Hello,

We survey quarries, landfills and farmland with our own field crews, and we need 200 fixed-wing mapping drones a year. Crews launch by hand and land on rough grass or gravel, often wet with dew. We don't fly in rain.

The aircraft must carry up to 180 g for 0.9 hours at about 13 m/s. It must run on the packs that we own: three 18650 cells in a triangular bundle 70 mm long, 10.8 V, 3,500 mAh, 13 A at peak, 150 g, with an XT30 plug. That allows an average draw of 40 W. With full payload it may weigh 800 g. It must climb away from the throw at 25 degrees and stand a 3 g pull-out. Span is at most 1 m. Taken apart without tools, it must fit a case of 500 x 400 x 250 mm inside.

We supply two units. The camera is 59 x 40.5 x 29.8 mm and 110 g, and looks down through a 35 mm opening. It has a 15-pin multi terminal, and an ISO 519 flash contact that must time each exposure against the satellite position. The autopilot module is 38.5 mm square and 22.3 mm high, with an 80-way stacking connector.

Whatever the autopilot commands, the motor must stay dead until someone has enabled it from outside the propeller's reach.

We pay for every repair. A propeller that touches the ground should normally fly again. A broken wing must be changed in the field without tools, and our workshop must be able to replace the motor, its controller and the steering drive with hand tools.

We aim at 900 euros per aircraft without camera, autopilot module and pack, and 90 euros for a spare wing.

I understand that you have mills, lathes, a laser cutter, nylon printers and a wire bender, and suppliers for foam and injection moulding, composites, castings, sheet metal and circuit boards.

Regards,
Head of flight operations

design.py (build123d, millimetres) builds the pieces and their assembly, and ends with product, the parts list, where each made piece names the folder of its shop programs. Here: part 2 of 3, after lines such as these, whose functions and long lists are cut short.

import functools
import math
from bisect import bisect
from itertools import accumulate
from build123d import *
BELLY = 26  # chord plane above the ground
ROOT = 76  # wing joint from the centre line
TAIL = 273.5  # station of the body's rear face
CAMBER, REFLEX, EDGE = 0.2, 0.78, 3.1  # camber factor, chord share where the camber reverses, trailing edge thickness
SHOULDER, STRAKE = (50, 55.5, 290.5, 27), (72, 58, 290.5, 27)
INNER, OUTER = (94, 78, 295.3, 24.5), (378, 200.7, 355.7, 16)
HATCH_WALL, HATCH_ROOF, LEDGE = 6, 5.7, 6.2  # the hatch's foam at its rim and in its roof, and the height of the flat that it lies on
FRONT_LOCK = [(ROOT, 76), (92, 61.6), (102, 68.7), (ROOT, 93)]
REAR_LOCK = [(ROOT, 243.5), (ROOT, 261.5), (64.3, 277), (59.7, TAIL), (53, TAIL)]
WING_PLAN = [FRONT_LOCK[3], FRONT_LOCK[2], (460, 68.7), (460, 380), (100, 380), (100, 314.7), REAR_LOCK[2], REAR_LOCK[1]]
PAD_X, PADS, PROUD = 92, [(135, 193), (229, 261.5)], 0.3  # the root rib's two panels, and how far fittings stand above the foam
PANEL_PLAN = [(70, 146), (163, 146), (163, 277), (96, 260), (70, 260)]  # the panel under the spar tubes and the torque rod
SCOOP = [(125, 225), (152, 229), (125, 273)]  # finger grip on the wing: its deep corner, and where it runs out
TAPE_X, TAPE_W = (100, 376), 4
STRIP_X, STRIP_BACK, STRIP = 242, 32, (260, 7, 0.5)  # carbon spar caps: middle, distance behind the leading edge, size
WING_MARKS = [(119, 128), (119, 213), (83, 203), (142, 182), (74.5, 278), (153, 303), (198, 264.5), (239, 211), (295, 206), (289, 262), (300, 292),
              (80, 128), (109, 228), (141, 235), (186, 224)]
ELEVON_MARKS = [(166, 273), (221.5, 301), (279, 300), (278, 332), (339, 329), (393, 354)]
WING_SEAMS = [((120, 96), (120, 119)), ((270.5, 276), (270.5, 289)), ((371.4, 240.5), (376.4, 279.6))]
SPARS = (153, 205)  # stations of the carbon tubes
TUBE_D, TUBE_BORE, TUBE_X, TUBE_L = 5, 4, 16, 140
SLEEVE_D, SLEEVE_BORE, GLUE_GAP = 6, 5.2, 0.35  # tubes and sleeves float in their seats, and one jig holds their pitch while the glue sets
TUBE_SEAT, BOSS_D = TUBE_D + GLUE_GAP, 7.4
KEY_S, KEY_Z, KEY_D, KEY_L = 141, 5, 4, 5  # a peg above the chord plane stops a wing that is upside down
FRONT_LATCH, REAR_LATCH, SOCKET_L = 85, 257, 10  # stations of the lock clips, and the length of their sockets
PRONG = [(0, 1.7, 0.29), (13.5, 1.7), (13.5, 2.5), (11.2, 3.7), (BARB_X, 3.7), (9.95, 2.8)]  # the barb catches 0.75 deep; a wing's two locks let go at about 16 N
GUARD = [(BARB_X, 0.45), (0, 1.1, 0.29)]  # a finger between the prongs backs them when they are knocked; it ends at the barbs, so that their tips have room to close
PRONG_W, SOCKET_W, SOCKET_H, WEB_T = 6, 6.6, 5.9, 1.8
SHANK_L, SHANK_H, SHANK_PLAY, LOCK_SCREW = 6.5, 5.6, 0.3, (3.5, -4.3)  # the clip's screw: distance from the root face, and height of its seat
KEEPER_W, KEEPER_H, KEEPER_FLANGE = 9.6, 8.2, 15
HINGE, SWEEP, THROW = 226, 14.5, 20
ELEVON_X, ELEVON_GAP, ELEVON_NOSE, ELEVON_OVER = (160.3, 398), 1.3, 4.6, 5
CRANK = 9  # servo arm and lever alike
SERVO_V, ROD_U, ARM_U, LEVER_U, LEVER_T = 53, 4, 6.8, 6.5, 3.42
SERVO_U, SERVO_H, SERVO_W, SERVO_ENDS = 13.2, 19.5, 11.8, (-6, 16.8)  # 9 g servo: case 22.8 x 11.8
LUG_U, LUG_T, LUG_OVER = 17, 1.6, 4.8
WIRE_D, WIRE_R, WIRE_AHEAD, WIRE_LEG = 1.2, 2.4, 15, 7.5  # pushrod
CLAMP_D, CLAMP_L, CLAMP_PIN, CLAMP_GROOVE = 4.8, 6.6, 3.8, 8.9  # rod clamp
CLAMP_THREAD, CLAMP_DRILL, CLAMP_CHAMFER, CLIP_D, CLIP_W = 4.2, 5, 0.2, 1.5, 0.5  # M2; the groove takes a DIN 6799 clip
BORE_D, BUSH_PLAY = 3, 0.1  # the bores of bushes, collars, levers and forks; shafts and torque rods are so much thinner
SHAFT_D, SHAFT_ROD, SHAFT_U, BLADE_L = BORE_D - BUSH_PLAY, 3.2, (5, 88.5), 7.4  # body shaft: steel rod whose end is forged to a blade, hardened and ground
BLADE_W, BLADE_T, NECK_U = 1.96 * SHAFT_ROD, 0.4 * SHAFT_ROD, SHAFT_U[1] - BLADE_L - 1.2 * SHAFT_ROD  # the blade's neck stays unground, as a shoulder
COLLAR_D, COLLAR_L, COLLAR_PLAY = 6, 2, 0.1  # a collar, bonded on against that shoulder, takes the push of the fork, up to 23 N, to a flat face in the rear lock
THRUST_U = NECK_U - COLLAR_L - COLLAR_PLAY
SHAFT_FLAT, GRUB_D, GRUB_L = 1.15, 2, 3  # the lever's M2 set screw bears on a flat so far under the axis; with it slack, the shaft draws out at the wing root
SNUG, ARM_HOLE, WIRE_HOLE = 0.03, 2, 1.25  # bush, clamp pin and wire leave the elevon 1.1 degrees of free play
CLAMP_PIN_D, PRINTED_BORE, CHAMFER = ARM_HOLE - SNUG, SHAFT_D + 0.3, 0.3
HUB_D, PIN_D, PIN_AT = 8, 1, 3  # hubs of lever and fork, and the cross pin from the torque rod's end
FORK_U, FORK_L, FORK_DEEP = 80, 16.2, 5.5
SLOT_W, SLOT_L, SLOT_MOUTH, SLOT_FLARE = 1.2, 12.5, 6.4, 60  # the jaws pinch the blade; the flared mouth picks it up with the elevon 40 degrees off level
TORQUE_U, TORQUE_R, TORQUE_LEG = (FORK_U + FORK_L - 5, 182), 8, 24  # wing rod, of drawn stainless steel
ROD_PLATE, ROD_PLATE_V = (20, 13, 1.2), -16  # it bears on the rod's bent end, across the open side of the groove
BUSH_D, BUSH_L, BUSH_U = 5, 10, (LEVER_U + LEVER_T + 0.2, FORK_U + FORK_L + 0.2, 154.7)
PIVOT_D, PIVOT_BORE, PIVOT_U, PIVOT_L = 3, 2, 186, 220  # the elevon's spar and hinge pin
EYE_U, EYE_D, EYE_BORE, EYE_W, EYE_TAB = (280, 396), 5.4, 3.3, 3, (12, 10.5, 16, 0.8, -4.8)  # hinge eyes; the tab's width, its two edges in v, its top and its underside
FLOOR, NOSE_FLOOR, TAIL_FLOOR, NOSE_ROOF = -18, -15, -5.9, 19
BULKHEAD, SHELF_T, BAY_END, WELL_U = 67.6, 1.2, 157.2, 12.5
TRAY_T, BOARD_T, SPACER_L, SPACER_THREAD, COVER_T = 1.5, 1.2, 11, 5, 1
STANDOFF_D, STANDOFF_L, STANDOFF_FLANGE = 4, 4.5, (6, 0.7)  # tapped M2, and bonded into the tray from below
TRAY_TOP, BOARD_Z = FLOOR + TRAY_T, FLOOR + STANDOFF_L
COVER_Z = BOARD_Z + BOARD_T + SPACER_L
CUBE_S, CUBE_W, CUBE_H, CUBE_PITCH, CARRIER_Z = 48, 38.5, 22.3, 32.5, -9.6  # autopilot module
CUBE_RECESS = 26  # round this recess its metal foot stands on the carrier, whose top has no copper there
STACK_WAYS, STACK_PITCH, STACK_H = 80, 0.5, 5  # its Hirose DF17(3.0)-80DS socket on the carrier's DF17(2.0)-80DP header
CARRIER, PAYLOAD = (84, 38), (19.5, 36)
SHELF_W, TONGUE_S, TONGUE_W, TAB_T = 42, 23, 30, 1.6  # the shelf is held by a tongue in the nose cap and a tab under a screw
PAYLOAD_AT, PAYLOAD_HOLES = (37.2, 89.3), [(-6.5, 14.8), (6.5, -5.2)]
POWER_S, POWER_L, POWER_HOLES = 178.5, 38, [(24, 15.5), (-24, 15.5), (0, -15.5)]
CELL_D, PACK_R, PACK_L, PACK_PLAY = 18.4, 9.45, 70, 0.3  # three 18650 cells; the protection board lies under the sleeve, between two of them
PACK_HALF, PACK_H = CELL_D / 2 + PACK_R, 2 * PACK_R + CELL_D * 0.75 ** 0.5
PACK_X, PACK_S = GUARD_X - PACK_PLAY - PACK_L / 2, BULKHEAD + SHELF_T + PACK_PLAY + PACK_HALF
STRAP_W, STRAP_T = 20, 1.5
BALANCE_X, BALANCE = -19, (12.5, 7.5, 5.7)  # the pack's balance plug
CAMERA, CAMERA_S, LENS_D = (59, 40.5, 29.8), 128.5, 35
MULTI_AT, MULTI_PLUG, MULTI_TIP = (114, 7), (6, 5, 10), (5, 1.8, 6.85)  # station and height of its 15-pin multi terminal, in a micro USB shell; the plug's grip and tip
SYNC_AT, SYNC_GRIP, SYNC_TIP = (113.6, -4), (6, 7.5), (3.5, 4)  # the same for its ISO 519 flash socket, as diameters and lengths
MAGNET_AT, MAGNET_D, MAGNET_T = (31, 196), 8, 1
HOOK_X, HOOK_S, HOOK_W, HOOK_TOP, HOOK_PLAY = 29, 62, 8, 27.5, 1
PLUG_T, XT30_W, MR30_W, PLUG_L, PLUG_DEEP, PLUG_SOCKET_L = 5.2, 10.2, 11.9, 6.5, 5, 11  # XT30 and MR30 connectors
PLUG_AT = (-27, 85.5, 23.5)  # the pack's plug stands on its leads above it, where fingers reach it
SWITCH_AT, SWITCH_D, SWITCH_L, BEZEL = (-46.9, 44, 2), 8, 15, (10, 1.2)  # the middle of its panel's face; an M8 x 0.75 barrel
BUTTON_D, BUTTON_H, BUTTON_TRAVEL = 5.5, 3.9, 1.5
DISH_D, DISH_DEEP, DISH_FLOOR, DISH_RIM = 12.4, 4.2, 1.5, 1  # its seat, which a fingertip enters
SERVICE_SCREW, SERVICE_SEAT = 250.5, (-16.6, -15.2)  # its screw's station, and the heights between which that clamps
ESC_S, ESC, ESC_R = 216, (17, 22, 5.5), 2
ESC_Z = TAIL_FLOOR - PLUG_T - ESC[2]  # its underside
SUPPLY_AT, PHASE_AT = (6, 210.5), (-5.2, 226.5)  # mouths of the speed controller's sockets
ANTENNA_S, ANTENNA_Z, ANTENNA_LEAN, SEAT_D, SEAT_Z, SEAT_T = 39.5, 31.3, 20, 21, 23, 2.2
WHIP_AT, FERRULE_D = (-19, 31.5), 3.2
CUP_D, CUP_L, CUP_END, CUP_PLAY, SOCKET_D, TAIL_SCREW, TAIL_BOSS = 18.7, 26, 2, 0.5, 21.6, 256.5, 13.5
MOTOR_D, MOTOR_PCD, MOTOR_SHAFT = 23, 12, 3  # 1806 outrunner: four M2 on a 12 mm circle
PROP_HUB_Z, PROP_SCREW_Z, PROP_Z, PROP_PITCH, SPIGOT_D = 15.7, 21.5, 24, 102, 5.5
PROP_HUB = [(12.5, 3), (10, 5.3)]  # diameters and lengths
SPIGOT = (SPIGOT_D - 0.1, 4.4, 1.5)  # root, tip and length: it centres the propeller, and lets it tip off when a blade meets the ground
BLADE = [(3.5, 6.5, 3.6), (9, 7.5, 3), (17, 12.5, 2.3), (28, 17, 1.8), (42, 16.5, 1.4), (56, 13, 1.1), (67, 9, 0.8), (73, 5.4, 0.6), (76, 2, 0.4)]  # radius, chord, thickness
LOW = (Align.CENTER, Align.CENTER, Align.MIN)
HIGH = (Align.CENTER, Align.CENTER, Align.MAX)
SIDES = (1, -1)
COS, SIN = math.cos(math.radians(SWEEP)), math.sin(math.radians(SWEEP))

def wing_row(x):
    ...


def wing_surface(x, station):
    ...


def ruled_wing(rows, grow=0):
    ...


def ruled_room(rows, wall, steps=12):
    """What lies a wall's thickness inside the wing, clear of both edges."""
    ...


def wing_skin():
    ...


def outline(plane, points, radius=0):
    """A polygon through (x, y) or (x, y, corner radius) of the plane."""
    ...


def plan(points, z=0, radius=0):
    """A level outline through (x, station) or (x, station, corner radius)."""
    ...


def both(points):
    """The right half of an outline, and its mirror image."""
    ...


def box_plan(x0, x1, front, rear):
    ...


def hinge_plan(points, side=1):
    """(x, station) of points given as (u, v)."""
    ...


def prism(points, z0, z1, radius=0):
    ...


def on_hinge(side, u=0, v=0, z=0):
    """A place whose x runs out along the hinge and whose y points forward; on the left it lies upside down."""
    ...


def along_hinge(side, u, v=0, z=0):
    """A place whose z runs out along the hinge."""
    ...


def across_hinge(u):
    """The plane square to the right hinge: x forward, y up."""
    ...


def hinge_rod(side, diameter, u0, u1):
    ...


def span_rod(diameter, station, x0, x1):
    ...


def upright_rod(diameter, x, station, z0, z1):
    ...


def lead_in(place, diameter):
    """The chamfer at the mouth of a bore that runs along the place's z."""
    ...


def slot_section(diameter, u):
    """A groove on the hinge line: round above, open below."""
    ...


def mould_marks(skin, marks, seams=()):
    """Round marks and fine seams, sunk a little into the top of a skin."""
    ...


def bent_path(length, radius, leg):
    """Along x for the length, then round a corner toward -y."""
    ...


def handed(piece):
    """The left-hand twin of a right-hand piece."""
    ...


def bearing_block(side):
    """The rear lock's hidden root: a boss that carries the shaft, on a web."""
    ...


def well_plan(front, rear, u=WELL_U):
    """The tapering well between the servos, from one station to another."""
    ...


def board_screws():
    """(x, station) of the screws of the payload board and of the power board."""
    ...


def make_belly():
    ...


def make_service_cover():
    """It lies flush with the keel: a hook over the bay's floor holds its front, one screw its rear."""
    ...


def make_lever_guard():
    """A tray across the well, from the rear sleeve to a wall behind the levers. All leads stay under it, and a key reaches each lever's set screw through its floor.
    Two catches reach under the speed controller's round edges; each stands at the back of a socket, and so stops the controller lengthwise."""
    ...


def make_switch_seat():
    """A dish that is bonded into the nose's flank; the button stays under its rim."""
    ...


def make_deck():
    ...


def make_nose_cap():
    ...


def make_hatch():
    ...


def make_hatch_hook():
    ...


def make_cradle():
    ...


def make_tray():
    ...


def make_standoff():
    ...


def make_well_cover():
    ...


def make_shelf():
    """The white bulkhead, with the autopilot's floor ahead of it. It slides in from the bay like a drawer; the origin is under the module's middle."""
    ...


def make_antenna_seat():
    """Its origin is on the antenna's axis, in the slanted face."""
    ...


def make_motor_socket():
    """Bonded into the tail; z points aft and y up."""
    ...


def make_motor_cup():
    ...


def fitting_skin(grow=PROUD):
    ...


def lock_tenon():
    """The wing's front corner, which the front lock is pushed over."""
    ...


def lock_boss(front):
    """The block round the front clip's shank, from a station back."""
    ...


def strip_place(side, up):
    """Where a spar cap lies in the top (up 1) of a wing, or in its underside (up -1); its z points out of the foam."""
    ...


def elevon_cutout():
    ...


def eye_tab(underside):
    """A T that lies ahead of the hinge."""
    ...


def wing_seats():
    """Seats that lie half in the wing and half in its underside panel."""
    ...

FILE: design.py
def wing_pockets():
    """All that the wing's core forms, from below."""
    return [prism(PANEL_PLAN, -20, 0, 4), *wing_seats(), *[on_hinge(1, u) * eye_tab(-20) for u in EYE_U], lock_boss(55)]


@functools.cache
def wing_blank():
    """The wing before its underside panel is parted from it."""
    with BuildPart() as blank:
        add(wing_skin())
        add(prism(WING_PLAN, -30, 60), mode=Mode.INTERSECT)
        add(elevon_cutout(), mode=Mode.SUBTRACT)
        for front, rear in PADS:
            add(prism(box_plan(70, PAD_X, front, rear), -30, 30, 2), mode=Mode.SUBTRACT)
    return blank.part


@functools.cache
def wing_outside():
    """The wing with its finger grip, its mould marks and the grooves for the spar caps."""
    corner, *ends = [Vector(x, -station, wing_surface(x, station)[1]) for x, station in SCOOP]
    corner -= Vector(0, 0, 1.4)
    grip_floor = Plane(corner, z_dir=(ends[1] - corner).cross(ends[0] - corner))
    with BuildPart() as wing:
        add([wing_blank(), lock_tenon()])
        add(prism([(*SCOOP[0], 4), (SCOOP[1][0] + 6, SCOOP[1][1] + 0.9), (SCOOP[2][0] + 12, SCOOP[2][1] + 6), (SCOOP[2][0], SCOOP[2][1] + 6)], -10, 30).split(grip_floor, Keep.TOP), mode=Mode.SUBTRACT)
        with Locations(strip_place(1, 1), strip_place(1, -1)):
            Box(STRIP[0] + 1, STRIP[1] + 0.6, 4, align=LOW, mode=Mode.SUBTRACT)
        add(mould_marks(wing_skin(), WING_MARKS, WING_SEAMS), mode=Mode.SUBTRACT)
    return wing.part


@functools.cache
def make_right_wing():
    with BuildPart() as wing:
        add(wing_outside())
        for room in wing_pockets():
            add(room, mode=Mode.SUBTRACT)
    return wing.part


def panel_outside():
    return wing_blank() & prism(PANEL_PLAN, -20, 0, 4)


@functools.cache
def make_right_panel():
    with BuildPart() as panel:
        add(panel_outside())
        for room in wing_seats():
            add(room, mode=Mode.SUBTRACT)
    return panel.part


def elevon_section(u):
    """Square to the hinge: a round nose that clears the wing over the whole throw, and straight flanks."""
    (x, station), = hinge_plan([(u, 0)])
    half = max(wing_surface(min(x, ELEVON_X[1]), station)[1], ELEVON_NOSE)
    rate = (OUTER[2] - INNER[2]) / (OUTER[0] - INNER[0])
    chord = (wing_row(x)[2] + ELEVON_OVER - station) / (COS + rate * SIN)
    turn = math.radians(THROW)
    shoulder, tip = (ELEVON_NOSE - half * math.sin(turn)) / math.cos(turn), ELEVON_NOSE / math.cos(turn)
    points = [(-chord, -EDGE / 2), (shoulder, -half, 0.8), (tip, 0, ELEVON_NOSE), (shoulder, half, 0.8), (-chord, EDGE / 2)]
    return outline(across_hinge(u), points)


def elevon_pockets():
    """Grooves from below for the torque rod's bent end and for the pivot tube, a seat for the rod's plate, and notches for the hinge eyes."""
    start, end = BUSH_U[2], PIVOT_U + PIVOT_L
    (length, width, _), leg = ROD_PLATE, TORQUE_U[1]
    # the seat runs out at the elevon's inner end: a wall there is too thin for the mould
    seat = prism(hinge_plan(box_plan(leg - length, leg + length / 2 + 0.3, ROD_PLATE_V - width / 2 - 0.3, ROD_PLATE_V + width / 2 + 0.3)), -9, -SHAFT_D / 2)
    reliefs = [prism(hinge_plan(box_plan(u0, u1, 0, 7)), -9, z) for u0, u1, z in ((start, TORQUE_U[1] - 2, -0.2), (PIVOT_U, end, -2.5))]
    notches = [prism(hinge_plan(box_plan(u - EYE_W / 2 - 0.6, u + EYE_W / 2 + 0.6, -EYE_D / 2 - 0.5, 7)), -9, 9, 0.8) for u in EYE_U]  # open above too: a skin there is too thin for the mould
    return [Solid.sweep(slot_section(SHAFT_D, start).face(), on_hinge(1, start) * bent_path(TORQUE_U[1] - start, TORQUE_R, TORQUE_LEG)),
            Solid.extrude(slot_section(PIVOT_D, PIVOT_U).face(), Vector(COS, -SIN, 0) * PIVOT_L), seat, *reliefs, *notches]


@functools.cache
def elevon_outside():
    x0, x1 = ELEVON_X
    with BuildPart() as elevon:
        blank = loft([elevon_section(x0 / COS - 4), elevon_section(x1 / COS + 16)], ruled=True)
        extrude(plan([(x0, 250), (x1, 250), (x1, 364, 5), (x0 + 20, 380), (x0, 304, 20)], -10), amount=20, mode=Mode.INTERSECT)
        add(mould_marks(blank, ELEVON_MARKS), mode=Mode.SUBTRACT)
    return elevon.part


@functools.cache
def make_right_elevon():
    with BuildPart() as elevon:
        add(elevon_outside())
        for groove in elevon_pockets():
            add(groove, mode=Mode.SUBTRACT)
    return elevon.part


def make_hinge_eye():
    """Its tab is bonded into a pocket under the wing; x runs along the hinge."""
    with BuildPart() as eye:
        add(eye_tab(EYE_TAB[-1]))
        Cylinder(EYE_D / 2, EYE_W, rotation=(0, 90, 0))
        Cylinder(EYE_BORE / 2, EYE_W, rotation=(0, 90, 0), mode=Mode.SUBTRACT)
    return eye.part


def make_lock_clip():
    """Two barbed prongs that let go at a firm pull, on a shank. It is the part that breaks in a crash, and one screw changes it."""
    half = GUARD + PRONG + [(CHAMFER - SHANK_L, SHANK_H / 2), (-SHANK_L, SHANK_H / 2 - CHAMFER)]
    with BuildPart() as clip:
        extrude(outline(Plane.XZ, half + [(x, -z, *r) for x, z, *r in reversed(half)]), amount=PRONG_W / 2, both=True)
        with Locations((-LOCK_SCREW[0], 0, 0)):
            Cylinder(0.85, SHANK_H, mode=Mode.SUBTRACT)
    return clip.part


def clip_seat(station, way):
    """The pocket for a clip's shank, which lies that way from the root face, and the sunk hole for its screw from below."""
    half, (back, seat) = (PRONG_W + SHANK_PLAY) / 2, LOCK_SCREW
    return [prism(box_plan(ROOT - way, ROOT + way * (SHANK_L + SHANK_PLAY), station - half, station + half), -SHANK_H / 2, SHANK_H / 2 + SHANK_PLAY),
            upright_rod(2.6, ROOT + way * back, station, -20, 0), upright_rod(4.9, ROOT + way * back, station, -20, seat)]


def prong_socket(place):
    """The way of the prongs: a flared mouth, and a throat that the barbs catch behind."""
    half = SOCKET_H / 2
    profile = both([(half + 0.5, 0), (half, 1), (half, SOCKET_L)])
    return Solid.extrude(outline(Plane.XZ.offset(SOCKET_W / 2), [(x, z) for z, x in profile]).face(), (0, SOCKET_W, 0)).moved(place)


@functools.cache
def make_right_front_lock():
    with BuildPart() as lock:
        add(fitting_skin())
        add(prism(FRONT_LOCK, -30, 30), mode=Mode.INTERSECT)
        add(lock_tenon(), mode=Mode.SUBTRACT)
        add(fitting_skin() & lock_boss(FRONT_LATCH - PRONG_W / 2 - 1.2))
        add(clip_seat(FRONT_LATCH, 1), mode=Mode.SUBTRACT)
    return lock.part


@functools.cache
def make_right_rear_lock():
    with BuildPart() as lock:
        add(fitting_skin())
        add(prism(REAR_LOCK, -30, 30), mode=Mode.INTERSECT)
        add(bearing_block(1))
        add(clip_seat(REAR_LATCH, -1), mode=Mode.SUBTRACT)
        add(prism([(55, 261.5), (73, 261.5), (62, 273), (50, 272)], -2.1, 2.1, 1), mode=Mode.SUBTRACT)  # hollow toward the body
        # the shaft's bearing, and room for its blade and its collar, which bears on the floor
        add([hinge_rod(1, PRINTED_BORE, 55, 80), hinge_rod(1, BLADE_W + 0.7, THRUST_U, 84), lead_in(along_hinge(1, THRUST_U) * Rot(180, 0, 0), PRINTED_BORE)], mode=Mode.SUBTRACT)
    return lock.part


def make_keeper():
    with BuildPart() as keeper:
        Box(SOCKET_L, KEEPER_W, KEEPER_H, align=(Align.MIN, Align.CENTER, Align.CENTER))
        with Locations((SOCKET_L / 2, 0, 0)):
            Box(2, KEEPER_FLANGE, KEEPER_H)
        add(prong_socket(Location()), mode=Mode.SUBTRACT)
    return keeper.part


@functools.cache
def make_right_rib():
    """Two boxes whose lids show at the wing root, on a web: it carries the tubes, the key, the coupling and the rear lock's socket."""
    (front, rear), coupling = PADS
    with BuildPart() as rib:
        for pad in PADS:
            add(fitting_skin() & prism([(ROOT, pad[0], 0), (PAD_X, pad[0]), (PAD_X, pad[1]), (ROOT, pad[1], 0)], -30, 30, 2))
        # the inside of the boxes, the web and the bores
        room, wall = ruled_room([STRAKE, INNER], 0.55), 0.85
        add(room & prism(box_plan(ROOT + wall, 93, front + wall, rear - wall), -30, 30), mode=Mode.SUBTRACT)
        add(room & prism([(ROOT + wall, coupling[0] + wall), (93, coupling[0] + wall), (93, 244.5), (ROOT + wall, 240.5)], -30, 30), mode=Mode.SUBTRACT)
        add(prism(box_plan(ROOT, ROOT + WEB_T, rear, coupling[0]), -4, 4))
        add([span_rod(BOSS_D, SPARS[0], ROOT, PAD_X), span_rod(BOSS_D, SPARS[1], ROOT, ROOT + 8)])
        with Locations((ROOT, -KEY_S, KEY_Z)):
            Cone(KEY_D / 2, KEY_D / 2 - 0.5, KEY_L, rotation=(0, -90, 0), align=LOW)
        add([span_rod(TUBE_SEAT, station, 70, 100) for station in SPARS], mode=Mode.SUBTRACT)
        with BuildSketch(Plane.YZ.offset(ROOT)):
            with Locations((-SPARS[0] - 22, 3)):
                SlotOverall(26, 15)
        extrude(amount=1.2, mode=Mode.SUBTRACT)
        add([hinge_rod(1, HUB_D + 0.7, 70, 100), *[lead_in(Pos(ROOT, -station, 0) * Rot(0, 90, 0), TUBE_SEAT) for station in SPARS]], mode=Mode.SUBTRACT)
        add(prism(box_plan(70, ROOT + 8, 246, 251.8), -1.9, 1.9), mode=Mode.SUBTRACT)  # the blade comes in askew
        add([prong_socket(Pos(ROOT, -REAR_LATCH, 0)), prism(box_plan(ROOT + SOCKET_L, 100, 249, REAR_LATCH + SOCKET_W / 2), -4, 4)], mode=Mode.SUBTRACT)
    return rib.part


@functools.cache
def make_right_tape():
    rows = [wing_row(x) for x in TAPE_X]
    with BuildPart() as tape:
        add(ruled_wing(rows, 0.3))
        extrude(plan([(x + 20 * way, wing_row(x + 20 * way)[1] + behind) for x, way, behind in ((TAPE_X[0], -1, -5), (TAPE_X[1], 1, -5), (TAPE_X[1], 1, TAPE_W), (TAPE_X[0], -1, TAPE_W))], -20), amount=40, mode=Mode.INTERSECT)
        add(ruled_wing([INNER, OUTER]), mode=Mode.SUBTRACT)
    return tape.part


def make_left_wing():
    return handed(make_right_wing())


def make_left_panel():
    return handed(make_right_panel())


def make_left_elevon():
    return handed(make_right_elevon())


def make_left_front_lock():
    return handed(make_right_front_lock())


def make_left_rear_lock():
    return handed(make_right_rear_lock())


def make_left_rib():
    return handed(make_right_rib())


def make_left_tape():
    return handed(make_right_tape())


# ---------------------------------------------------------------- elevon drive


def crank_sketch(plane, hub, tip):
    """A hub at the origin and an eye one crank length above it."""
    lean = (hub - tip) / CRANK
    side = math.sqrt(1 - lean ** 2)
    with BuildSketch(plane) as sketch:
        Circle(hub)
        with Locations((0, CRANK)):
            Circle(tip)
        Polygon(*both([(hub * side, hub * lean), (tip * side, CRANK + tip * lean)]), align=None)
    return sketch.sketch


def lever_sketch():
    return crank_sketch(Plane.XY, HUB_D / 2, 2.2)


def make_lever():
    with BuildPart() as lever:
        extrude(lever_sketch(), amount=LEVER_T)
        with Locations((0, 0, LEVER_T)):
            CounterSinkHole(BORE_D / 2, BORE_D / 2 + CHAMFER, counter_sink_angle=90)
        with Locations((0, CRANK, LEVER_T)):
            Hole(WIRE_HOLE / 2)
        with Locations((0, 0, LEVER_T / 2)):
            Cylinder(GRUB_D / 2, HUB_D, rotation=(90, 0, 0), align=LOW, mode=Mode.SUBTRACT)
    return lever.part


def make_fork():
    """Its mouth is at the origin; its two jaws spring over the shaft's blade."""
    flare = (SLOT_MOUTH - SLOT_W) / 2 / math.tan(math.radians(SLOT_FLARE / 2))
    with BuildPart() as fork:
        Cylinder(HUB_D / 2, FORK_L, align=LOW)
        chamfer(fork.edges().group_by(Axis.Z)[-1], CHAMFER)
        with Locations((0, 0, FORK_L)):
            CounterSinkHole(BORE_D / 2, BORE_D / 2 + CHAMFER, FORK_DEEP, counter_sink_angle=90)
        with Locations((0, 0, FORK_L - FORK_DEEP)):
            Cone(0, BORE_D / 2, 0.3 * BORE_D, align=HIGH, mode=Mode.SUBTRACT)
        extrude(outline(Plane.XZ, both([(SLOT_MOUTH / 2, 0), (SLOT_W / 2, flare), (SLOT_W / 2, SLOT_L)])), amount=HUB_D, both=True, mode=Mode.SUBTRACT)
        with Locations((0, 0, TORQUE_U[0] + PIN_AT - FORK_U)):
            Cylinder(PIN_D / 2, HUB_D + 2, rotation=(0, 90, 0), mode=Mode.SUBTRACT)
    return fork.part


def make_shaft():
    """From the lever to the wing root, where its end is forged to a blade."""
    start, end = SHAFT_U
    neck, flat = Plane.YZ.offset(NECK_U - start), Plane.YZ.offset(end - BLADE_L - start)
    with BuildPart() as shaft:
        with BuildSketch(Plane.YZ):
            Circle(SHAFT_D / 2)
        extrude(amount=neck.origin.X)
        chamfer(shaft.edges().group_by(Axis.X)[0], CHAMFER)
        with BuildSketch(neck):
            Circle(SHAFT_ROD / 2)
        with BuildSketch(flat) as blade:
            Rectangle(BLADE_W, BLADE_T)
        loft()
        extrude(blade.sketch, amount=BLADE_L)
        with Locations((LEVER_U + LEVER_T / 2 - start, 0, -SHAFT_FLAT)):
            Box(LEVER_T, SHAFT_D, SHAFT_D, align=HIGH, mode=Mode.SUBTRACT)
    return shaft.part


def make_thrust_collar():
    """Its bore keeps square edges, so that either face seats on the shaft's shoulder; the shaft's chamfer leads it on."""
    with BuildPart() as collar:
        Cylinder(COLLAR_D / 2, COLLAR_L, align=LOW)
        chamfer(collar.edges().filter_by(GeomType.CIRCLE), CLAMP_CHAMFER)
        Cylinder(BORE_D / 2, COLLAR_L, align=LOW, mode=Mode.SUBTRACT)
    return collar.part


def make_torque_rod():
    with BuildPart() as rod:
        with BuildSketch(Plane.YZ):
            Circle(SHAFT_D / 2)
        sweep(path=bent_path(TORQUE_U[1] - TORQUE_U[0], TORQUE_R, TORQUE_LEG))
        with Locations((PIN_AT, 0, 0)):
            Cylinder(PIN_D / 2, 2 * SHAFT_D, mode=Mode.SUBTRACT)
    return rod.part


def make_rod_plate():
    """Its upper face, at z = 0, is bonded to the elevon and bears on the torque rod."""
    with BuildPart() as plate:
        Box(*ROD_PLATE, align=HIGH)
    return plate.part


def make_pushrod():
    with BuildPart() as rod:
        with BuildSketch(Plane.YZ):
            Circle(WIRE_D / 2)
        sweep(path=bent_path(SERVO_V + WIRE_AHEAD, WIRE_R, WIRE_LEG))
    return rod.part


def make_rod_clamp():
    """A barrel that pivots in the servo arm; an M2 screw in its end clamps the pushrod."""
    with BuildPart() as clamp:
        Cylinder(CLAMP_D / 2, CLAMP_L, align=LOW)
        Cylinder(CLAMP_PIN_D / 2, CLAMP_L + CLAMP_PIN, align=LOW)
        chamfer(clamp.edges().group_by(Axis.Z)[-1], CLAMP_CHAMFER)
        with BuildSketch(Plane.XY.offset(CLAMP_GROOVE)):
            Circle(CLAMP_PIN_D)
            Circle(CLIP_D / 2, mode=Mode.SUBTRACT)
        extrude(amount=CLIP_W, mode=Mode.SUBTRACT)
        Cylinder(1, CLAMP_THREAD, align=LOW, mode=Mode.SUBTRACT)
        Cylinder(0.8, CLAMP_DRILL, align=LOW, mode=Mode.SUBTRACT)
        with Locations((0, 0, CLAMP_DRILL)):
            Cone(0.8, 0, 0.48, align=LOW, mode=Mode.SUBTRACT)
        with Locations((0, 0, ROD_U)):
            Cylinder(WIRE_HOLE / 2, 2 * CLAMP_D, rotation=(90, 0, 0), mode=Mode.SUBTRACT)
    return clamp.part


def make_bush():
    with BuildPart() as bush:
        Cylinder(BUSH_D / 2, BUSH_L, align=LOW)
        Cylinder(BORE_D / 2, BUSH_L, align=LOW, mode=Mode.SUBTRACT)
        chamfer(bush.edges().filter_by(GeomType.CIRCLE), CHAMFER)
    return bush.part


def make_prop_hub():
    """Clamped to the motor's 3 mm shaft by two opposed M2.5 screws, which also hook the O-ring."""
    with BuildPart() as hub:
        for (diameter, _), top in zip(PROP_HUB, accumulate(length for _, length in PROP_HUB)):
            Cylinder(diameter / 2, top, align=LOW)
        with Locations((0, 0, top)):
            Cone(SPIGOT[0] / 2, SPIGOT[1] / 2, SPIGOT[2], align=LOW)
        Cylinder(MOTOR_SHAFT / 2, top + SPIGOT[2], align=LOW, mode=Mode.SUBTRACT)
        rims = hub.edges().filter_by(GeomType.CIRCLE).group_by(Axis.Z)
        chamfer([*rims[0], rims[-1].sort_by(SortBy.RADIUS)[0]], CHAMFER)
        with Locations((0, 0, PROP_SCREW_Z - PROP_HUB_Z)):
            Cylinder(1.25, 20, rotation=(90, 0, 0), mode=Mode.SUBTRACT)
    return hub.part


# ---------------------------------------------------------------- circuit boards, bare


def carrier_outline():
    x, y = CARRIER[0] / 2, CARRIER[1] / 2
    return both([(x, -y), (x, y - 2), (x - 2, y)])


def carrier_holes():
    return [(a * CUBE_PITCH / 2, b * CUBE_PITCH / 2) for a in SIDES for b in SIDES]


def power_outline():
    return [(x, POWER_S - station) for x, station in well_plan(POWER_S - POWER_L / 2, POWER_S + POWER_L / 2, WELL_U - 1.5)]


def payload_outline():
    return both([(PAYLOAD[0] / 2, -PAYLOAD[1] / 2), (PAYLOAD[0] / 2, PAYLOAD[1] / 2)])

def bare_board(points, holes, diameter):
    with BuildPart() as board:
        with BuildSketch():
            Polygon(*points, align=None)
            with Locations(*holes):
                Circle(diameter / 2, mode=Mode.SUBTRACT)
        extrude(amount=BOARD_T)
    return board.part


def make_carrier_board():
    return bare_board(carrier_outline(), carrier_holes(), 2.7)


def make_power_board():
    return bare_board(power_outline(), POWER_HOLES, 2.2)


def make_payload_board():
    return bare_board(payload_outline(), PAYLOAD_HOLES, 2.2)


# ---------------------------------------------------------------- bought units and standard parts


def make_ring(outside, bore, length, chamfered=False):
    with BuildPart() as ring:
        Cylinder(outside / 2, length, align=LOW)
        if chamfered:
            chamfer(ring.edges().filter_by(GeomType.CIRCLE), CHAMFER)
        if bore:
            Cylinder(bore / 2, length, align=LOW, mode=Mode.SUBTRACT)
    return ring.part


def make_screw(diameter, length, head, high, socket=0):
    """A cap screw with a hexagon socket, or a pan head with a cross recess."""
    with BuildPart() as screw:
        Cylinder(head / 2, high, align=LOW)
        fillet(screw.edges().group_by(Axis.Z)[-1], 0.2 if socket else high / 2)
        Cylinder(diameter / 2, length, align=HIGH)
        chamfer(screw.edges().group_by(Axis.Z)[0], 0.12 * diameter)
        with BuildSketch(Plane.XY.offset(high)):
            if socket:
                RegularPolygon(socket / 2, 6, major_radius=False)
            else:
                Rectangle(head / 2, head / 8)
                Rectangle(head / 8, head / 2)
        extrude(amount=-0.55 * high, mode=Mode.SUBTRACT)
    return screw.part


def make_set_screw():
    with BuildPart() as screw:
        Cylinder(GRUB_D / 2, GRUB_L, align=HIGH)
        chamfer(screw.edges().group_by(Axis.Z)[0], 0.12 * GRUB_D)
        with BuildSketch():
            RegularPolygon(0.45, 6, major_radius=False)
        extrude(amount=-1.2, mode=Mode.SUBTRACT)
    return screw.part


def make_nut(across, bore, high):
    with BuildPart() as nut:
        with BuildSketch():
            RegularPolygon(across / 2, 6, major_radius=False)
            Circle(bore / 2, mode=Mode.SUBTRACT)
        extrude(amount=high)
    return nut.part


def make_spacer():
    """A hexagon pillar with an M2 stud below and an M2 hole above."""
    with BuildPart() as spacer:
        with BuildSketch():
            RegularPolygon(2, 6, major_radius=False)
        extrude(amount=SPACER_L)
        Cylinder(1, SPACER_THREAD, align=HIGH)
        with Locations((0, 0, SPACER_L)):
            Hole(1, SPACER_THREAD)
    return spacer.part


def make_clip():
    with BuildPart() as clip:
        with BuildSketch():
            Circle(2)
            Circle(CLIP_D / 2, mode=Mode.SUBTRACT)
            Rectangle(4, 1.28, align=(Align.MIN, Align.CENTER), mode=Mode.SUBTRACT)
        extrude(amount=0.4)
    return clip.part


def make_strip():
    with BuildPart() as strip:
        Box(*STRIP, align=LOW)
    return strip.part


def make_servo_case():
    """It lies on its side: the origin is on the output's axis, at the case's top face."""
    rear, front = SERVO_ENDS
    with BuildPart() as case:
        with Locations((SERVO_H / 2, (rear + front) / 2, 0)):
            Box(SERVO_H, front - rear, SERVO_W)
        fillet(case.edges().filter_by(Axis.X), 0.8)
        with BuildSketch(Plane.YZ.offset(LUG_U - SERVO_U)):
            with Locations(((rear + front) / 2, 0)):
                RectangleRounded(front - rear + 2 * LUG_OVER, SERVO_W, 0.8)
                with GridLocations(28, 0, 2, 1):
                    Circle(1, mode=Mode.SUBTRACT)
        extrude(amount=LUG_T)
        with BuildSketch(Plane.YZ):
            Circle(5.7)
            with Locations((6, 0)):
                Circle(2.7)
        extrude(amount=-3)
        with BuildSketch(Plane.YZ.offset(-3)):
            Circle(2.43)
        extrude(amount=7, mode=Mode.SUBTRACT)
    return case.part


def make_servo_output():
    with BuildPart() as output:
        Cylinder(2.4, SERVO_U + 3.9 - ARM_U - 1, align=LOW)
        Cylinder(1, 4.5, align=LOW, mode=Mode.SUBTRACT)
    return output.part


def make_servo_arm():
    with BuildPart() as arm:
        extrude(crank_sketch(Plane.YZ, 3.5, 2.4), amount=2)
        with BuildSketch(Plane.YZ):
            Circle(3.5)
        extrude(amount=3.2)
        with BuildSketch(Plane.YZ):
            Circle(1.1)
            with Locations((0, CRANK)):
                Circle(ARM_HOLE / 2)
        extrude(amount=3.2, mode=Mode.SUBTRACT)
        with BuildSketch(Plane.YZ.offset(1)):  # 4.8 mm spline
            Circle(2.4)
        extrude(amount=3, mode=Mode.SUBTRACT)
    return arm.part


def make_motor_base():
    with BuildPart() as base:
        Cylinder(10.7, 2.7, align=LOW)
        chamfer(base.edges().filter_by(GeomType.CIRCLE), 0.3)
        Cylinder(4.4, 11.5, align=LOW)
        Cylinder(2.6, 11.5, align=LOW, mode=Mode.SUBTRACT)
        with Locations((0, 0, 0.8), (0, 0, 8.5)):
            Cylinder(3.5, 3, align=LOW, mode=Mode.SUBTRACT)
        with PolarLocations(MOTOR_PCD / 2, 4, 45):
            Cylinder(1, 2.7, align=LOW, mode=Mode.SUBTRACT)
        with Locations((0, -6.8, 0)):
            Box(4.4, 3.6, 2.7, align=LOW, mode=Mode.SUBTRACT)
    return base.part


def make_motor_stator():
    """Twelve wound teeth."""
    with BuildPart() as stator:
        with Locations((0, 0, 7.5)):
            Cylinder(5.6, 6)
            with PolarLocations(7.1, 12):
                Box(3.6, 2.6, 8.2)
            with PolarLocations(8.8, 12):
                Box(0.6, 3.9, 6)
            Cylinder(4.4, 10, mode=Mode.SUBTRACT)
    return stator.part


def make_motor_ring():
    """The steel ring with its fourteen magnets."""
    with BuildPart() as ring:
        with BuildSketch(Plane.XY.offset(3.1)):
            Circle(MOTOR_D / 2)
            Circle(MOTOR_D / 2 - 0.8, mode=Mode.SUBTRACT)
            with PolarLocations(10.2, 14):
                Rectangle(1.2, 3.4)
        extrude(amount=7.6)
    return ring.part


def make_motor_bell():
    """The spoked cap and the shaft."""
    with BuildPart() as bell:
        revolve(outline(Plane.XZ, [(0, 0.3), (MOTOR_SHAFT / 2 - 0.01, 0.3), (MOTOR_SHAFT / 2 - 0.01, 11.6), (2.1, 11.6), (2.1, 12.8), (8.8, 12.4), (10.2, 10.7), (MOTOR_D / 2, 10.7),
                                   (MOTOR_D / 2, 11.4), (8, 14.6), (5.6, 14.8), (5.6, PROP_HUB_Z), (MOTOR_SHAFT / 2 - 0.01, PROP_HUB_Z), (MOTOR_SHAFT / 2 - 0.01, 25), (0, 25)]), Axis.Z)
        with BuildSketch(Plane.XY.offset(11.5)):
            with PolarLocations(9.4, 6):
                Trapezoid(8.8, 5.6, 62, rotation=90)
        extrude(amount=5, mode=Mode.SUBTRACT)
    return bell.part


def make_propeller():
    sections = []
    for radius, chord, thick in BLADE:
        twist = min(math.degrees(math.atan(PROP_PITCH / (2 * math.pi * radius))), 48)
        plane = Plane.YZ.offset(radius).location * Rot(0, 0, twist)
        sections.append(Wire([Edge.make_ellipse(chord / 2, thick / 2, Plane(Pos(0, 0, 4) * plane))]))
    blade = Solid.make_loft(sections)
    with BuildPart() as propeller:
        Cylinder(5, 8, align=LOW)
        with PolarLocations(0, 2):
            add(blade)
        Cylinder(SPIGOT_D / 2, 8, align=LOW, mode=Mode.SUBTRACT)
    return propeller.part


def make_o_ring():
    """As stretched: round one screw, behind both blade roots and round the other screw."""
    quarter = [(0, 6.4, -2.1), (1.6, 6.4, -1.35), (2.5, 6.3, 0.6), (4.1, 5.9, 5), (5.5, 4.7, 8.6), (6.1, 2.6, 9.9), (6.2, 0, 10)]
    path = Edge.make_spline([Vector(p) for p in quarter], tangents=[Vector(1, 0, 0), Vector(0, -1, 0)])
    with BuildPart() as ring:
        with BuildSketch(Plane(path @ 0, z_dir=path % 0)):
            Circle(0.9)
        sweep(path=path)
        mirror(about=Plane.XZ)
        mirror(about=Plane.YZ)
    return ring.part


def make_battery():
    """Three cells in a shrink sleeve, lying along x; the origin is under the middle."""
    corner = CELL_D / 2 + PACK_R * 3 ** 0.5
    with BuildPart() as pack:
        extrude(outline(Plane.YZ, both([(corner, 0), (0, PACK_H + PACK_R)]), PACK_R), amount=PACK_L / 2, both=True)
    return pack.part


def make_strap():
    def loop(out):
        r = PACK_R + out
        knee, apex = PACK_R + r * math.tan(math.radians(15)), PACK_H - PACK_R + 2 * r
        return outline(Plane.YZ, both([(CELL_D / 2 + r, -TRAY_T - out, 0.3 + out), (CELL_D / 2 + r, knee, r), (0, apex, r)]))
    with BuildPart() as strap:
        extrude(loop(STRAP_T), amount=STRAP_W / 2, both=True)
        extrude(loop(0), amount=STRAP_W / 2, both=True, mode=Mode.SUBTRACT)
    return strap.part


def make_camera():
    """Lens down: its screen and buttons look up."""
    with BuildPart() as camera:
        with BuildSketch():
            RectangleRounded(CAMERA[0], CAMERA[1], 3)
        extrude(amount=CAMERA[2])
        chamfer(camera.edges().group_by(Axis.Z)[-1], 0.8)
        Cylinder(13, 1, align=LOW, mode=Mode.SUBTRACT)
        with BuildSketch(Plane.XY.offset(CAMERA[2])):
            with Locations((2, 3)):
                Rectangle(34, 26)
            with Locations(*[(23.5, y) for y in (8, 0, -8)], *[(x, -15) for x in (-6, 5, 14)]):
                Circle(2)
        extrude(amount=-0.4, mode=Mode.SUBTRACT)
        with Locations((CAMERA[0] / 2, CAMERA_S - MULTI_AT[0], MULTI_AT[1] - TRAY_TOP)):
            Box(*MULTI_TIP, align=(Align.MAX, Align.CENTER, Align.CENTER), mode=Mode.SUBTRACT)
        with Locations((CAMERA[0] / 2, CAMERA_S - SYNC_AT[0], SYNC_AT[1] - TRAY_TOP)):
            Cylinder(SYNC_TIP[0] / 2, SYNC_TIP[1], rotation=(0, 90, 0), align=HIGH, mode=Mode.SUBTRACT)
    return camera.part


def make_camera_plug():
    """Multi terminal, angled: its tip points toward -x, and its lead leaves forward."""
    with BuildPart() as plug:
        Box(*MULTI_PLUG, align=(Align.MIN, Align.CENTER, Align.CENTER))
        fillet(plug.edges().filter_by(Axis.X), 1)
        Box(MULTI_TIP[0], MULTI_TIP[1] + 0.04, MULTI_TIP[2], align=(Align.MAX, Align.CENTER, Align.CENTER))
    return plug.part


def make_sync_plug():
    """ISO 519, angled: its sleeve points toward -z."""
    with BuildPart() as plug:
        Cylinder(SYNC_GRIP[0] / 2, SYNC_GRIP[1], align=LOW)
        fillet(plug.edges().group_by(Axis.Z)[-1], 1)
        Cylinder(SYNC_TIP[0] / 2 + 0.02, SYNC_TIP[1], align=HIGH)
    return plug.part


def make_safety_switch():
    """Its bezel bears on z = 0."""
    with BuildPart() as switch:
        Cylinder(BEZEL[0] / 2, BEZEL[1], align=LOW)
        chamfer(switch.edges().group_by(Axis.Z)[-1], CHAMFER)
        Cylinder(SWITCH_D / 2, SWITCH_L, align=HIGH)
        with Locations((0, 0, BEZEL[1])):
            Hole(BUTTON_D / 2 + 0.05, BEZEL[1] + BUTTON_H + BUTTON_TRAVEL)
    return switch.part


def make_safety_button():
    with BuildPart() as button:
        Cylinder(BUTTON_D / 2, 2 * BUTTON_H)
        fillet(button.edges().group_by(Axis.Z)[-1], 0.5)
    return button.part


def make_autopilot():
    with BuildPart() as module:
        with BuildSketch():
            RectangleRounded(CUBE_W, CUBE_W, 3)
        extrude(amount=CUBE_H)
        chamfer(module.edges().group_by(Axis.Z)[-1], 1.5)
        Box(CUBE_RECESS, CUBE_RECESS, STACK_H, align=LOW, mode=Mode.SUBTRACT)  # the stacking connector is mated when the case stands on the carrier
        with Locations(*carrier_holes()):
            Cylinder(1.25, 6, align=LOW, mode=Mode.SUBTRACT)
    return module.part


def make_block(size, radius):
    with BuildPart() as block:
        Box(*size, align=LOW)
        fillet(block.edges().filter_by(Axis.Y), radius)
    return block.part


def plug_section(width, less=0):
    return outline(Plane.XZ, box_plan(less - PLUG_T / 2, PLUG_T / 2 - less, less - width / 2, width / 2 - less), 1)


def make_power_socket(width):
    """XT30 or MR30, mating toward +y."""
    with BuildPart() as socket:
        extrude(plug_section(width), amount=PLUG_SOCKET_L)
        extrude(plug_section(width, 0.7), amount=PLUG_DEEP, mode=Mode.SUBTRACT)
    return socket.part


def make_power_plug(width):
    with BuildPart() as plug:
        extrude(plug_section(width), amount=-PLUG_L)
        extrude(plug_section(width, 0.68), amount=PLUG_DEEP)
    return plug.part


def make_antenna():
    with BuildPart() as antenna:
        revolve(outline(Plane.XZ, [(5.2, 0), (11.8, 0), (11.8, 8, 0.6), (11, 9), (10.6, 50, 1.5), (0, 50), (0, 9), (3.175, 9), (3.175, 2.4), (5.2, 2.4)]), Axis.Z)
    return antenna.part


def make_sma_jack():
    """Angled SMA bulkhead jack, 1/4-36; its flange bears on z = 0."""
    with BuildPart() as jack:
        Cylinder(3.175, 9.5, align=LOW)
        with BuildSketch():
            RegularPolygon(4, 6, major_radius=False)
        extrude(amount=-2)
        Cylinder(2.5, 14, align=HIGH)
    return jack.part


def make_whip():
    lean = math.radians(25)
    with BuildPart() as whip:
        with BuildLine(Plane.YZ):
            FilletPolyline((0, 0), (0, 12), (32 * math.sin(lean), 12 + 32 * math.cos(lean)), radius=6)
        with BuildSketch():
            Circle(0.65)
        sweep()
        Cylinder(FERRULE_D / 2, 8.6, align=LOW)
    return whip.part


def at(x, station, z):
    """A point of the airframe, in the product's frame."""
    return [x, -station, z + BELLY]


def hinge_point(side, u, v=0, z=0):
    return at(*hinge_plan([(u, v)], side)[0], z)


def lead(diameter, colour, *corners):
    """A cable along straight runs between corners (x, station, z), bent to three diameters."""
    points = [Vector(at(*corner)) for corner in corners]
    ways = [(b - a).normalized() for a, b in zip(points, points[1:])]
    stops = [(points[0], ways[0])]
    for point, before, after in zip(points[1:], ways, ways[1:]):
        reach = 3.03 * diameter * math.tan(math.radians(before.get_angle(after)) / 2)
        stops += [(point - before * reach, before), (point + after * reach, after)]
    stops.append((points[-1], ways[-1]))
    stops = [stop for stop, last in zip(stops, [None] + stops) if not last or (stop[0] - last[0]).length > 0.3]
    return {"d": diameter, "finish": f"{colour} rubber", "through": [["airframe", [round(c, 2) for c in point], [round(c, 3) for c in way]] for point, way in stops]}


def names(piece, *numbers):
    return [f"{piece}-{n}" for n in numbers]


if __name__ == "__main__":
    AIR = Pos(0, 0, BELLY)
    AFT = Pos(at(0, TAIL, 0)) * Rot(90, 0, 0)  # on the body's rear face, z along the motor's axis
    MAST = Pos(at(0, ANTENNA_S, ANTENNA_Z))
    LEAN = MAST * Rot(-ANTENNA_LEAN, 0, 0)
    UPRIGHT = {1: Location(), -1: Rot(180, 0, 0)}  # turns a left-hand crank or shaft the right way up
    PACK_MIDDLE = PACK_R + CELL_D / 12 ** 0.5
    FLANK = Pos(at(0, PACK_S, TRAY_TOP + PACK_MIDDLE)) * Rot(60, 0, 0) * Pos(0, 3, PACK_MIDDLE)  # on the pack's rear slope
    LATCHES = [Pos(at(side * ROOT, station, 0)) * Rot(0, 0, 90 + 90 * side * way) for station, way in ((FRONT_LATCH, 1), (REAR_LATCH, -1)) for side in SIDES]  # x points along the prongs
    PLUG_Z = TAIL_FLOOR - PLUG_T / 2
    PANEL = Pos(at(*SWITCH_AT)) * Rot(0, -90, 0)  # on the safety switch's panel, z pointing out
    SUPPLY, PHASES = Pos(at(*SUPPLY_AT, PLUG_Z)) * Rot(0, 90, 0), Pos(at(*PHASE_AT, PLUG_Z)) * Rot(0, 0, 180) * Rot(0, 90, 0)
    payload_screws, power_screws = board_screws()

    belly, deck, nose_cap, hatch, cradle = make_belly(), make_deck(), make_nose_cap(), make_hatch(), make_cradle()
    hook, keeper, strip, bush, lever, fork = make_hatch_hook(), make_keeper(), make_strip(), make_bush(), make_lever(), make_fork()
    shaft, collar, torque_rod, pushrod, clamp, clip = make_shaft(), make_thrust_collar(), make_torque_rod(), make_pushrod(), make_rod_clamp(), make_clip()
    case, output, arm, eye, lock_clip, rod_plate = make_servo_case(), make_servo_output(), make_servo_arm(), make_hinge_eye(), make_lock_clip(), make_rod_plate()
    tube, sleeve, magnet = make_ring(TUBE_D, TUBE_BORE, TUBE_L, True), make_ring(SLEEVE_D, SLEEVE_BORE, 2 * ROOT), make_ring(MAGNET_D, 0, MAGNET_T)
    pivot, pin, retainer, bearing = make_ring(PIVOT_D, PIVOT_BORE, PIVOT_L, True), make_ring(PIN_D, 0, HUB_D), make_ring(3.2, 1, 1.2), make_ring(7, MOTOR_SHAFT, 3)
    standoff, spacer, xt30_socket, xt30_plug = make_standoff(), make_spacer(), make_power_socket(XT30_W), make_power_plug(XT30_W)
    cap_m2, pan_m2x4, pan_m2x6, tapping = make_screw(2, 4, 3.8, 2, 1.5), make_screw(2, 4, 4, 1.6), make_screw(2, 6, 4, 1.6), make_screw(2.2, 6.5, 4.2, 1.8)
    hub_screw, module_screw, set_screw = make_screw(2.5, 6, 4.5, 2.5, 2), make_screw(2.5, 8, 4.5, 2.5, 2), make_set_screw()

    assembly = Compound(children=[
        AIR * belly,  # Belly-1
        AIR * deck,  # Deck-1
        AIR * nose_cap,  # Nose cap-1
        AIR * hatch,  # Hatch-1
        *[Pos(at(side * HOOK_X, HOOK_S, HOOK_TOP)) * hook for side in SIDES],  # Hatch hook
        *[Pos(at(side * MAGNET_AT[0], MAGNET_AT[1], z)) * magnet for z in (LEDGE - MAGNET_T, LEDGE) for side in SIDES],  # Magnet
        *[Pos(at(-ROOT, station, 0)) * Rot(0, 90, 0) * sleeve for station in SPARS],  # Spar sleeve
        *[place * keeper for place in LATCHES[:2]],  # Lock keeper
        *[place * lock_clip for place in LATCHES],  # Lock clip
        *[place * Pos(-LOCK_SCREW[0], 0, LOCK_SCREW[1]) * Rot(180, 0, 0) * tapping for place in LATCHES],  # Lock screw
        AIR * make_right_rear_lock(),  # Right rear lock-1
        AIR * make_left_rear_lock(),  # Left rear lock-1
        AIR * make_right_wing(),  # Right wing-1
        AIR * make_left_wing(),  # Left wing-1
        AIR * make_right_panel(),  # Right panel-1
        AIR * make_left_panel(),  # Left panel-1
        AIR * make_right_elevon(),  # Right elevon-1
        AIR * make_left_elevon(),  # Left elevon-1
        AIR * make_right_rib(),  # Right rib-1
        AIR * make_left_rib(),  # Left rib-1
        AIR * make_right_front_lock(),  # Right front lock-1
        AIR * make_left_front_lock(),  # Left front lock-1
        AIR * make_right_tape(),  # Right edge tape-1
        AIR * make_left_tape(),  # Left edge tape-1
        *[AIR * strip_place(side, up) * strip for up in SIDES for side in SIDES],  # Spar cap
        *[Pos(at(side * TUBE_X, station, 0)) * Rot(0, 90 * side, 0) * tube for station in SPARS for side in SIDES],  # Spar tube
        *[AIR * along_hinge(side, u) * bush for u in BUSH_U for side in SIDES],  # Bush
        *[AIR * along_hinge(side, PIVOT_U) * pivot for side in SIDES],  # Pivot pin
        *[AIR * on_hinge(side, u) * Rot(0, 90 - 90 * side, 0) * eye for u in EYE_U for side in SIDES],  # Hinge eye
        *[AIR * on_hinge(side, TORQUE_U[0]) * torque_rod for side in SIDES],  # Torque rod
        *[AIR * on_hinge(side, TORQUE_U[1], ROD_PLATE_V, -SHAFT_D / 2) * Rot(0, 90 - 90 * side, 0) * rod_plate for side in SIDES],  # Rod plate
        *[AIR * along_hinge(side, FORK_U) * fork for side in SIDES],  # Fork
        *[AIR * on_hinge(side, SHAFT_U[0]) * UPRIGHT[side] * shaft for side in SIDES],  # Shaft
        *[AIR * along_hinge(side, NECK_U - COLLAR_L) * collar for side in SIDES],  # Thrust collar
        *[AIR * along_hinge(side, LEVER_U) * Rot(0, 0, 90 * side) * lever for side in SIDES],  # Lever
        *[AIR * on_hinge(side, LEVER_U + LEVER_T / 2, 0, -SHAFT_FLAT - GRUB_L) * Rot(90 + 90 * side, 0, 0) * set_screw for side in SIDES],  # Lever screw
        *[AIR * on_hinge(side, TORQUE_U[0] + PIN_AT) * Pos(0, 0, -HUB_D / 2) * pin for side in SIDES],  # Cross pin
        *[AIR * on_hinge(side, ROD_U, SERVO_V + WIRE_AHEAD, CRANK) * Rot(0, 0, -90) * Rot(180, 0, 0) * pushrod for side in SIDES],  # Pushrod
        *[AIR * along_hinge(side, LEVER_U + LEVER_T + 0.1, 0, CRANK) * retainer for side in SIDES],  # Rod retainer
        *[AIR * along_hinge(side, 0, SERVO_V, CRANK) * clamp for side in SIDES],  # Rod clamp
        *[AIR * along_hinge(side, ROD_U - WIRE_D / 2 - 4, SERVO_V, CRANK) * Rot(180, 0, 0) * cap_m2 for side in SIDES],  # Clamp screw
        *[AIR * along_hinge(side, CLAMP_GROOVE + 0.05, SERVO_V, CRANK) * Rot(0, 0, 90) * clip for side in SIDES],  # Clip
        *[AIR * on_hinge(side, SERVO_U, SERVO_V) * case for side in SIDES],  # Servo case
        *[AIR * along_hinge(side, ARM_U + 1, SERVO_V) * output for side in SIDES],  # Servo output
        *[AIR * on_hinge(side, ARM_U, SERVO_V) * UPRIGHT[side] * arm for side in SIDES],  # Servo arm
        *[AIR * along_hinge(side, ARM_U, SERVO_V) * Rot(180, 0, 0) * pan_m2x4 for side in SIDES],  # Arm screw
        AFT * make_motor_socket(),  # Motor socket-1
        AFT * make_motor_cup(),  # Motor cup-1
        Pos(at(0, TAIL_SCREW, TAIL_BOSS)) * make_screw(2.2, 9.5, 4.2, 1.8),  # Tail screw-1
        *[AFT * Rot(0, 0, 45 + 90 * k) * Pos(MOTOR_PCD / 2, 0, -CUP_END) * Rot(180, 0, 0) * cap_m2 for k in range(4)],  # Motor screw
        AFT * make_motor_base(),  # Motor base-1
        AFT * make_motor_stator(),  # Motor stator-1
        *[AFT * Pos(0, 0, z) * bearing for z in (0.8, 8.5)],  # Motor bearing
        AFT * make_motor_bell(),  # Motor bell-1
        AFT * make_motor_ring(),  # Motor magnet ring-1
        AFT * Pos(0, 0, PROP_HUB_Z) * make_prop_hub(),  # Propeller hub-1
        *[AFT * Pos(0, side * (6 + MOTOR_SHAFT / 2 - 0.01), PROP_SCREW_Z) * Rot(-90 * side, 0, 0) * hub_screw for side in SIDES],  # Hub screw
        AFT * Pos(0, 0, PROP_Z) * make_propeller(),  # Propeller-1
        AFT * Pos(0, 0, PROP_SCREW_Z) * make_o_ring(),  # O-ring-1
        AIR * make_lever_guard(),  # Lever guard-1
        AIR * make_service_cover(),  # Service cover-1
        Pos(at(0, SERVICE_SCREW, SERVICE_SEAT[0])) * Rot(180, 0, 0) * tapping,  # Service screw-1
        Pos(at(0, ESC_S, ESC_Z)) * make_block(ESC, ESC_R),  # Speed controller-1
        SUPPLY * xt30_socket,  # Supply socket-1
        SUPPLY * xt30_plug,  # Supply plug-1
        PHASES * make_power_socket(MR30_W),  # Phase socket-1
        PHASES * make_power_plug(MR30_W),  # Phase plug-1
        Pos(at(0, 0, FLOOR)) * make_tray(),  # Tray-1
        Pos(at(0, POWER_S, BOARD_Z)) * make_power_board(),  # Power board-1
        Pos(at(*PAYLOAD_AT, BOARD_Z)) * make_payload_board(),  # Payload board-1
        Pos(at(0, 0, COVER_Z)) * make_well_cover(),  # Well cover-1
        *[Pos(at(*spot, FLOOR)) * standoff for spot in payload_screws + power_screws],  # Standoff
        *[Pos(at(*spot, BOARD_Z + BOARD_T)) * spacer for spot in power_screws],  # Spacer
        *[Pos(at(*spot, BOARD_Z + BOARD_T + tab)) * pan_m2x6 for spot, tab in zip(payload_screws, (TAB_T, 0))],  # Board screw
        *[Pos(at(*spot, COVER_Z + COVER_T)) * pan_m2x4 for spot in power_screws],  # Cover screw
        Pos(at(0, CUBE_S, NOSE_FLOOR)) * make_shelf(),  # Avionics shelf-1
        Pos(at(0, CUBE_S, CARRIER_Z)) * make_carrier_board(),  # Carrier board-1
        Pos(at(0, CUBE_S, CARRIER_Z + BOARD_T)) * make_autopilot(),  # Autopilot-1
        *[Pos(at(x, CUBE_S - y, NOSE_FLOOR + 2.8)) * Rot(180, 0, 0) * module_screw for x, y in carrier_holes()],  # Module screw
        MAST * make_antenna_seat(),  # Antenna seat-1
        LEAN * Pos(0, 0, -SEAT_T) * make_sma_jack(),  # SMA jack-1
        LEAN * make_nut(8, 6.35, 1.8),  # SMA nut-1
        LEAN * make_antenna(),  # Satellite antenna-1
        Pos(at(*WHIP_AT, NOSE_ROOF - 1)) * make_whip(),  # Link antenna-1
        AIR * make_switch_seat(),  # Switch seat-1
        PANEL * make_safety_switch(),  # Safety switch-1
        PANEL * make_safety_button(),  # Safety button-1
        PANEL * Pos(0, 0, -DISH_FLOOR - 2) * make_nut(10, SWITCH_D, 2),  # Switch nut-1
        Pos(at(PACK_X, PACK_S, TRAY_TOP)) * make_battery(),  # Battery-1
        Pos(at(0, PACK_S, TRAY_TOP)) * make_strap(),  # Battery strap-1
        Pos(at(*PLUG_AT)) * Rot(0, 90, 0) * xt30_socket,  # Power socket-1
        Pos(at(*PLUG_AT)) * Rot(0, 90, 0) * xt30_plug,  # Power plug-1
        FLANK * Pos(BALANCE_X, 0, 0) * make_block(BALANCE, 0.5),  # Balance plug-1
        AIR * cradle,  # Camera cradle-1
        Pos(at(0, CAMERA_S, TRAY_TOP)) * make_camera(),  # Camera-1
        Pos(at(CAMERA[0] / 2, *MULTI_AT)) * make_camera_plug(),  # Camera plug-1
        Pos(at(CAMERA[0] / 2, *SYNC_AT)) * Rot(0, 90, 0) * make_sync_plug(),  # Sync plug-1
    ])

    BLUE, BLACK, CARBON = "#3f94dc", "#1c1c1e plastic", "#202124 plastic"
    MOTOR = "brushless outrunner motor 1806, 1700 rpm/V, 11.1 V 120 W at peak"  # 4.5 N of thrust at 11 m/s: a 30 degree climb; 25 W in cruise, cooled by the airstream
    PACK = "Li-ion battery pack 3 x 18650, 10.8 V 3500 mAh, 10 A lasting and 13 A at peak, with protection board, fuse, thermistor and balance lead"  # the board trips at 20 A, on a short circuit
    CONTROLLER = "brushless speed controller 12.6 V 20 A with brake, XT30 and MR30 sockets on its board"
    SWITCH = "latching push switch 8 mm, IP65, gold contacts 24 V 0.1 A, with blue LED 10 mA and a four-core lead"
    SERVO = "servo 9 g, metal gears 250:1, 5 V 0.7 A, 0.2 N m"

    def made(folder, material, finish, **more):
        return {"folder": folder, "material": material, "finish": finish, **more}

    def foam(folder, finish=f"{BLUE} paint"):
        return made(folder, "foam", finish)  # expanded polypropylene of 45 g/l, which a maker fuses from beads with steam; each mould's charge is the piece's weight

    def bought(name, material, finish, grams, **more):
        return {"bought": name, "material": material, "finish": finish, "grams": grams, **more}

    def thread(d, pitch, start, end, male=False):
        return {"male": male, "d": d, "pitch": pitch, "from": list(start), "to": list(end)}

    corner = MOTOR_PCD / 2 * math.sqrt(0.5)
    pieces = {
        "Belly": foam("belly"), "Deck": foam("deck"), "Nose cap": foam("nose_cap", "#2a2a2a foam"),
        "Hatch": foam("hatch", "#19191b paint"), "Camera cradle": foam("cradle", "#3b3a36 foam"),
        "Right wing": foam("right_wing"), "Left wing": foam("left_wing"),
        "Right panel": foam("right_panel"), "Left panel": foam("left_panel"),
        "Right elevon": foam("right_elevon"), "Left elevon": foam("left_elevon"),
        "Right rib": made("right_rib", "PA12", f"{BLUE} plastic"), "Left rib": made("left_rib", "PA12", f"{BLUE} plastic"),
        "Right front lock": made("right_front_lock", "PA12", BLACK), "Left front lock": made("left_front_lock", "PA12", BLACK),
        "Right rear lock": made("right_rear_lock", "PA12", BLACK), "Left rear lock": made("left_rear_lock", "PA12", BLACK),
        "Lock keeper": made("keeper", "PA12", BLACK), "Lock clip": made("lock_clip", "PA12", BLACK),
        "Hatch hook": made("hatch_hook", "PA12", BLACK), "Hinge eye": made("hinge_eye", "PA12", f"{BLUE} plastic"),
        "Rod plate": made("rod_plate", "PA12", f"{BLUE} plastic"),
        "Lever": made("lever", "brass C260", "brass", threads=[thread(GRUB_D, 0.4, (0, -HUB_D / 2, LEVER_T / 2), (0, -BORE_D / 2, LEVER_T / 2))]),
        "Fork": made("fork", "acetal (POM)", "white plastic"), "Thrust collar": made("thrust_collar", "brass C360", "brass"),
        "Service cover": made("service_cover", "PA12", f"{BLUE} plastic"), "Lever guard": made("lever_guard", "PA12", BLACK), "Switch seat": made("switch_seat", "PA12", f"{BLUE} plastic"),
        "Standoff": made("standoff", "aluminium 6061-T6", "aluminium", threads=[thread(2, 0.4, (0, 0, STANDOFF_L), (0, 0, -STANDOFF_FLANGE[1]))]),
        "Avionics shelf": made("shelf", "PA12", "white plastic"), "Antenna seat": made("antenna_seat", "PA12", BLACK),
        "Motor socket": made("motor_socket", "PA12", BLACK), "Motor cup": made("motor_cup", "PA12", BLACK),
        "Shaft": made("shaft", "stainless steel 420", "stainless steel"), "Torque rod": made("torque_rod", "stainless steel 304", "stainless steel"),
        "Pushrod": made("pushrod", "stainless spring steel 301", "stainless steel"), "Bush": made("bush", "PA6", "white plastic"),
        "Rod clamp": made("rod_clamp", "stainless steel 303", "stainless steel"), "Propeller hub": made("prop_hub", "aluminium 6061-T6", "aluminium"),
        "Tray": made("tray", "plywood", "plywood"), "Well cover": made("well_cover", "ABS", BLACK),
        "Carrier board": made("carrier_board", "FR4", "green"), "Power board": made("power_board", "FR4", "green"), "Payload board": made("payload_board", "FR4", "green"),
        "Spar tube": bought("carbon fibre tube 5 x 4 x 140", "carbon fibre", CARBON, 1.53), "Spar sleeve": bought("carbon fibre tube 6 x 5.2 x 152, wrapped", "carbon fibre", CARBON, 1.66),
        "Spar cap": bought("carbon fibre strip 7 x 0.5 x 260", "carbon fibre", f"{BLUE} paint", 1.4),
        "Right edge tape": bought("self-adhesive leading-edge tape 0.3 x 12", "PVC", BLACK, 1.2), "Left edge tape": bought("self-adhesive leading-edge tape 0.3 x 12, cut left-handed", "PVC", BLACK, 1.2),
        "Motor base": bought(MOTOR, "aluminium", "aluminium", 2.8, threads=[thread(2, 0.4, (a * corner, b * corner, 0), (a * corner, b * corner, 2.7)) for a in SIDES for b in SIDES]),
        "Motor stator": bought(MOTOR, "copper", "copper", 7.5), "Motor bearing": bought(MOTOR, "steel", "steel", 0.4),
        "Motor bell": bought(MOTOR, "aluminium", "aluminium", 3.1), "Motor magnet ring": bought(MOTOR, "steel", "blackened steel", 5.8),
        "Propeller": bought("pusher propeller 6 x 4 in", "PA6-GF30", "#6d7270 plastic", 3.7), "O-ring": bought("O-ring 10 x 2.4 NBR, stretched", "rubber NBR", "black rubber", 0.2),
        "Speed controller": bought(CONTROLLER, "FR4", BLACK, 7), "Supply socket": bought(CONTROLLER, "PA6", "yellow plastic", 1), "Phase socket": bought(CONTROLLER, "PA6", "yellow plastic", 1.3),
        "Supply plug": bought("XT30 power plug 15 A", "PA6", "yellow plastic", 1), "Phase plug": bought("MR30 three-pole plug 15 A", "PA6", "yellow plastic", 1.2),
        "Servo case": bought(SERVO, "plastic", BLACK, 9), "Servo output": bought(SERVO, "brass", "brass", 1, threads=[thread(2, 0.4, (0, 0, 0), (0, 0, 4.5))]),
        "Servo arm": bought("splined servo arm 9 mm", "PA6", "white plastic", 0.2), "Rod retainer": bought("silicone keeper 3.2 x 1, for 1.2 mm wire", "silicone", "white rubber", 0.02),
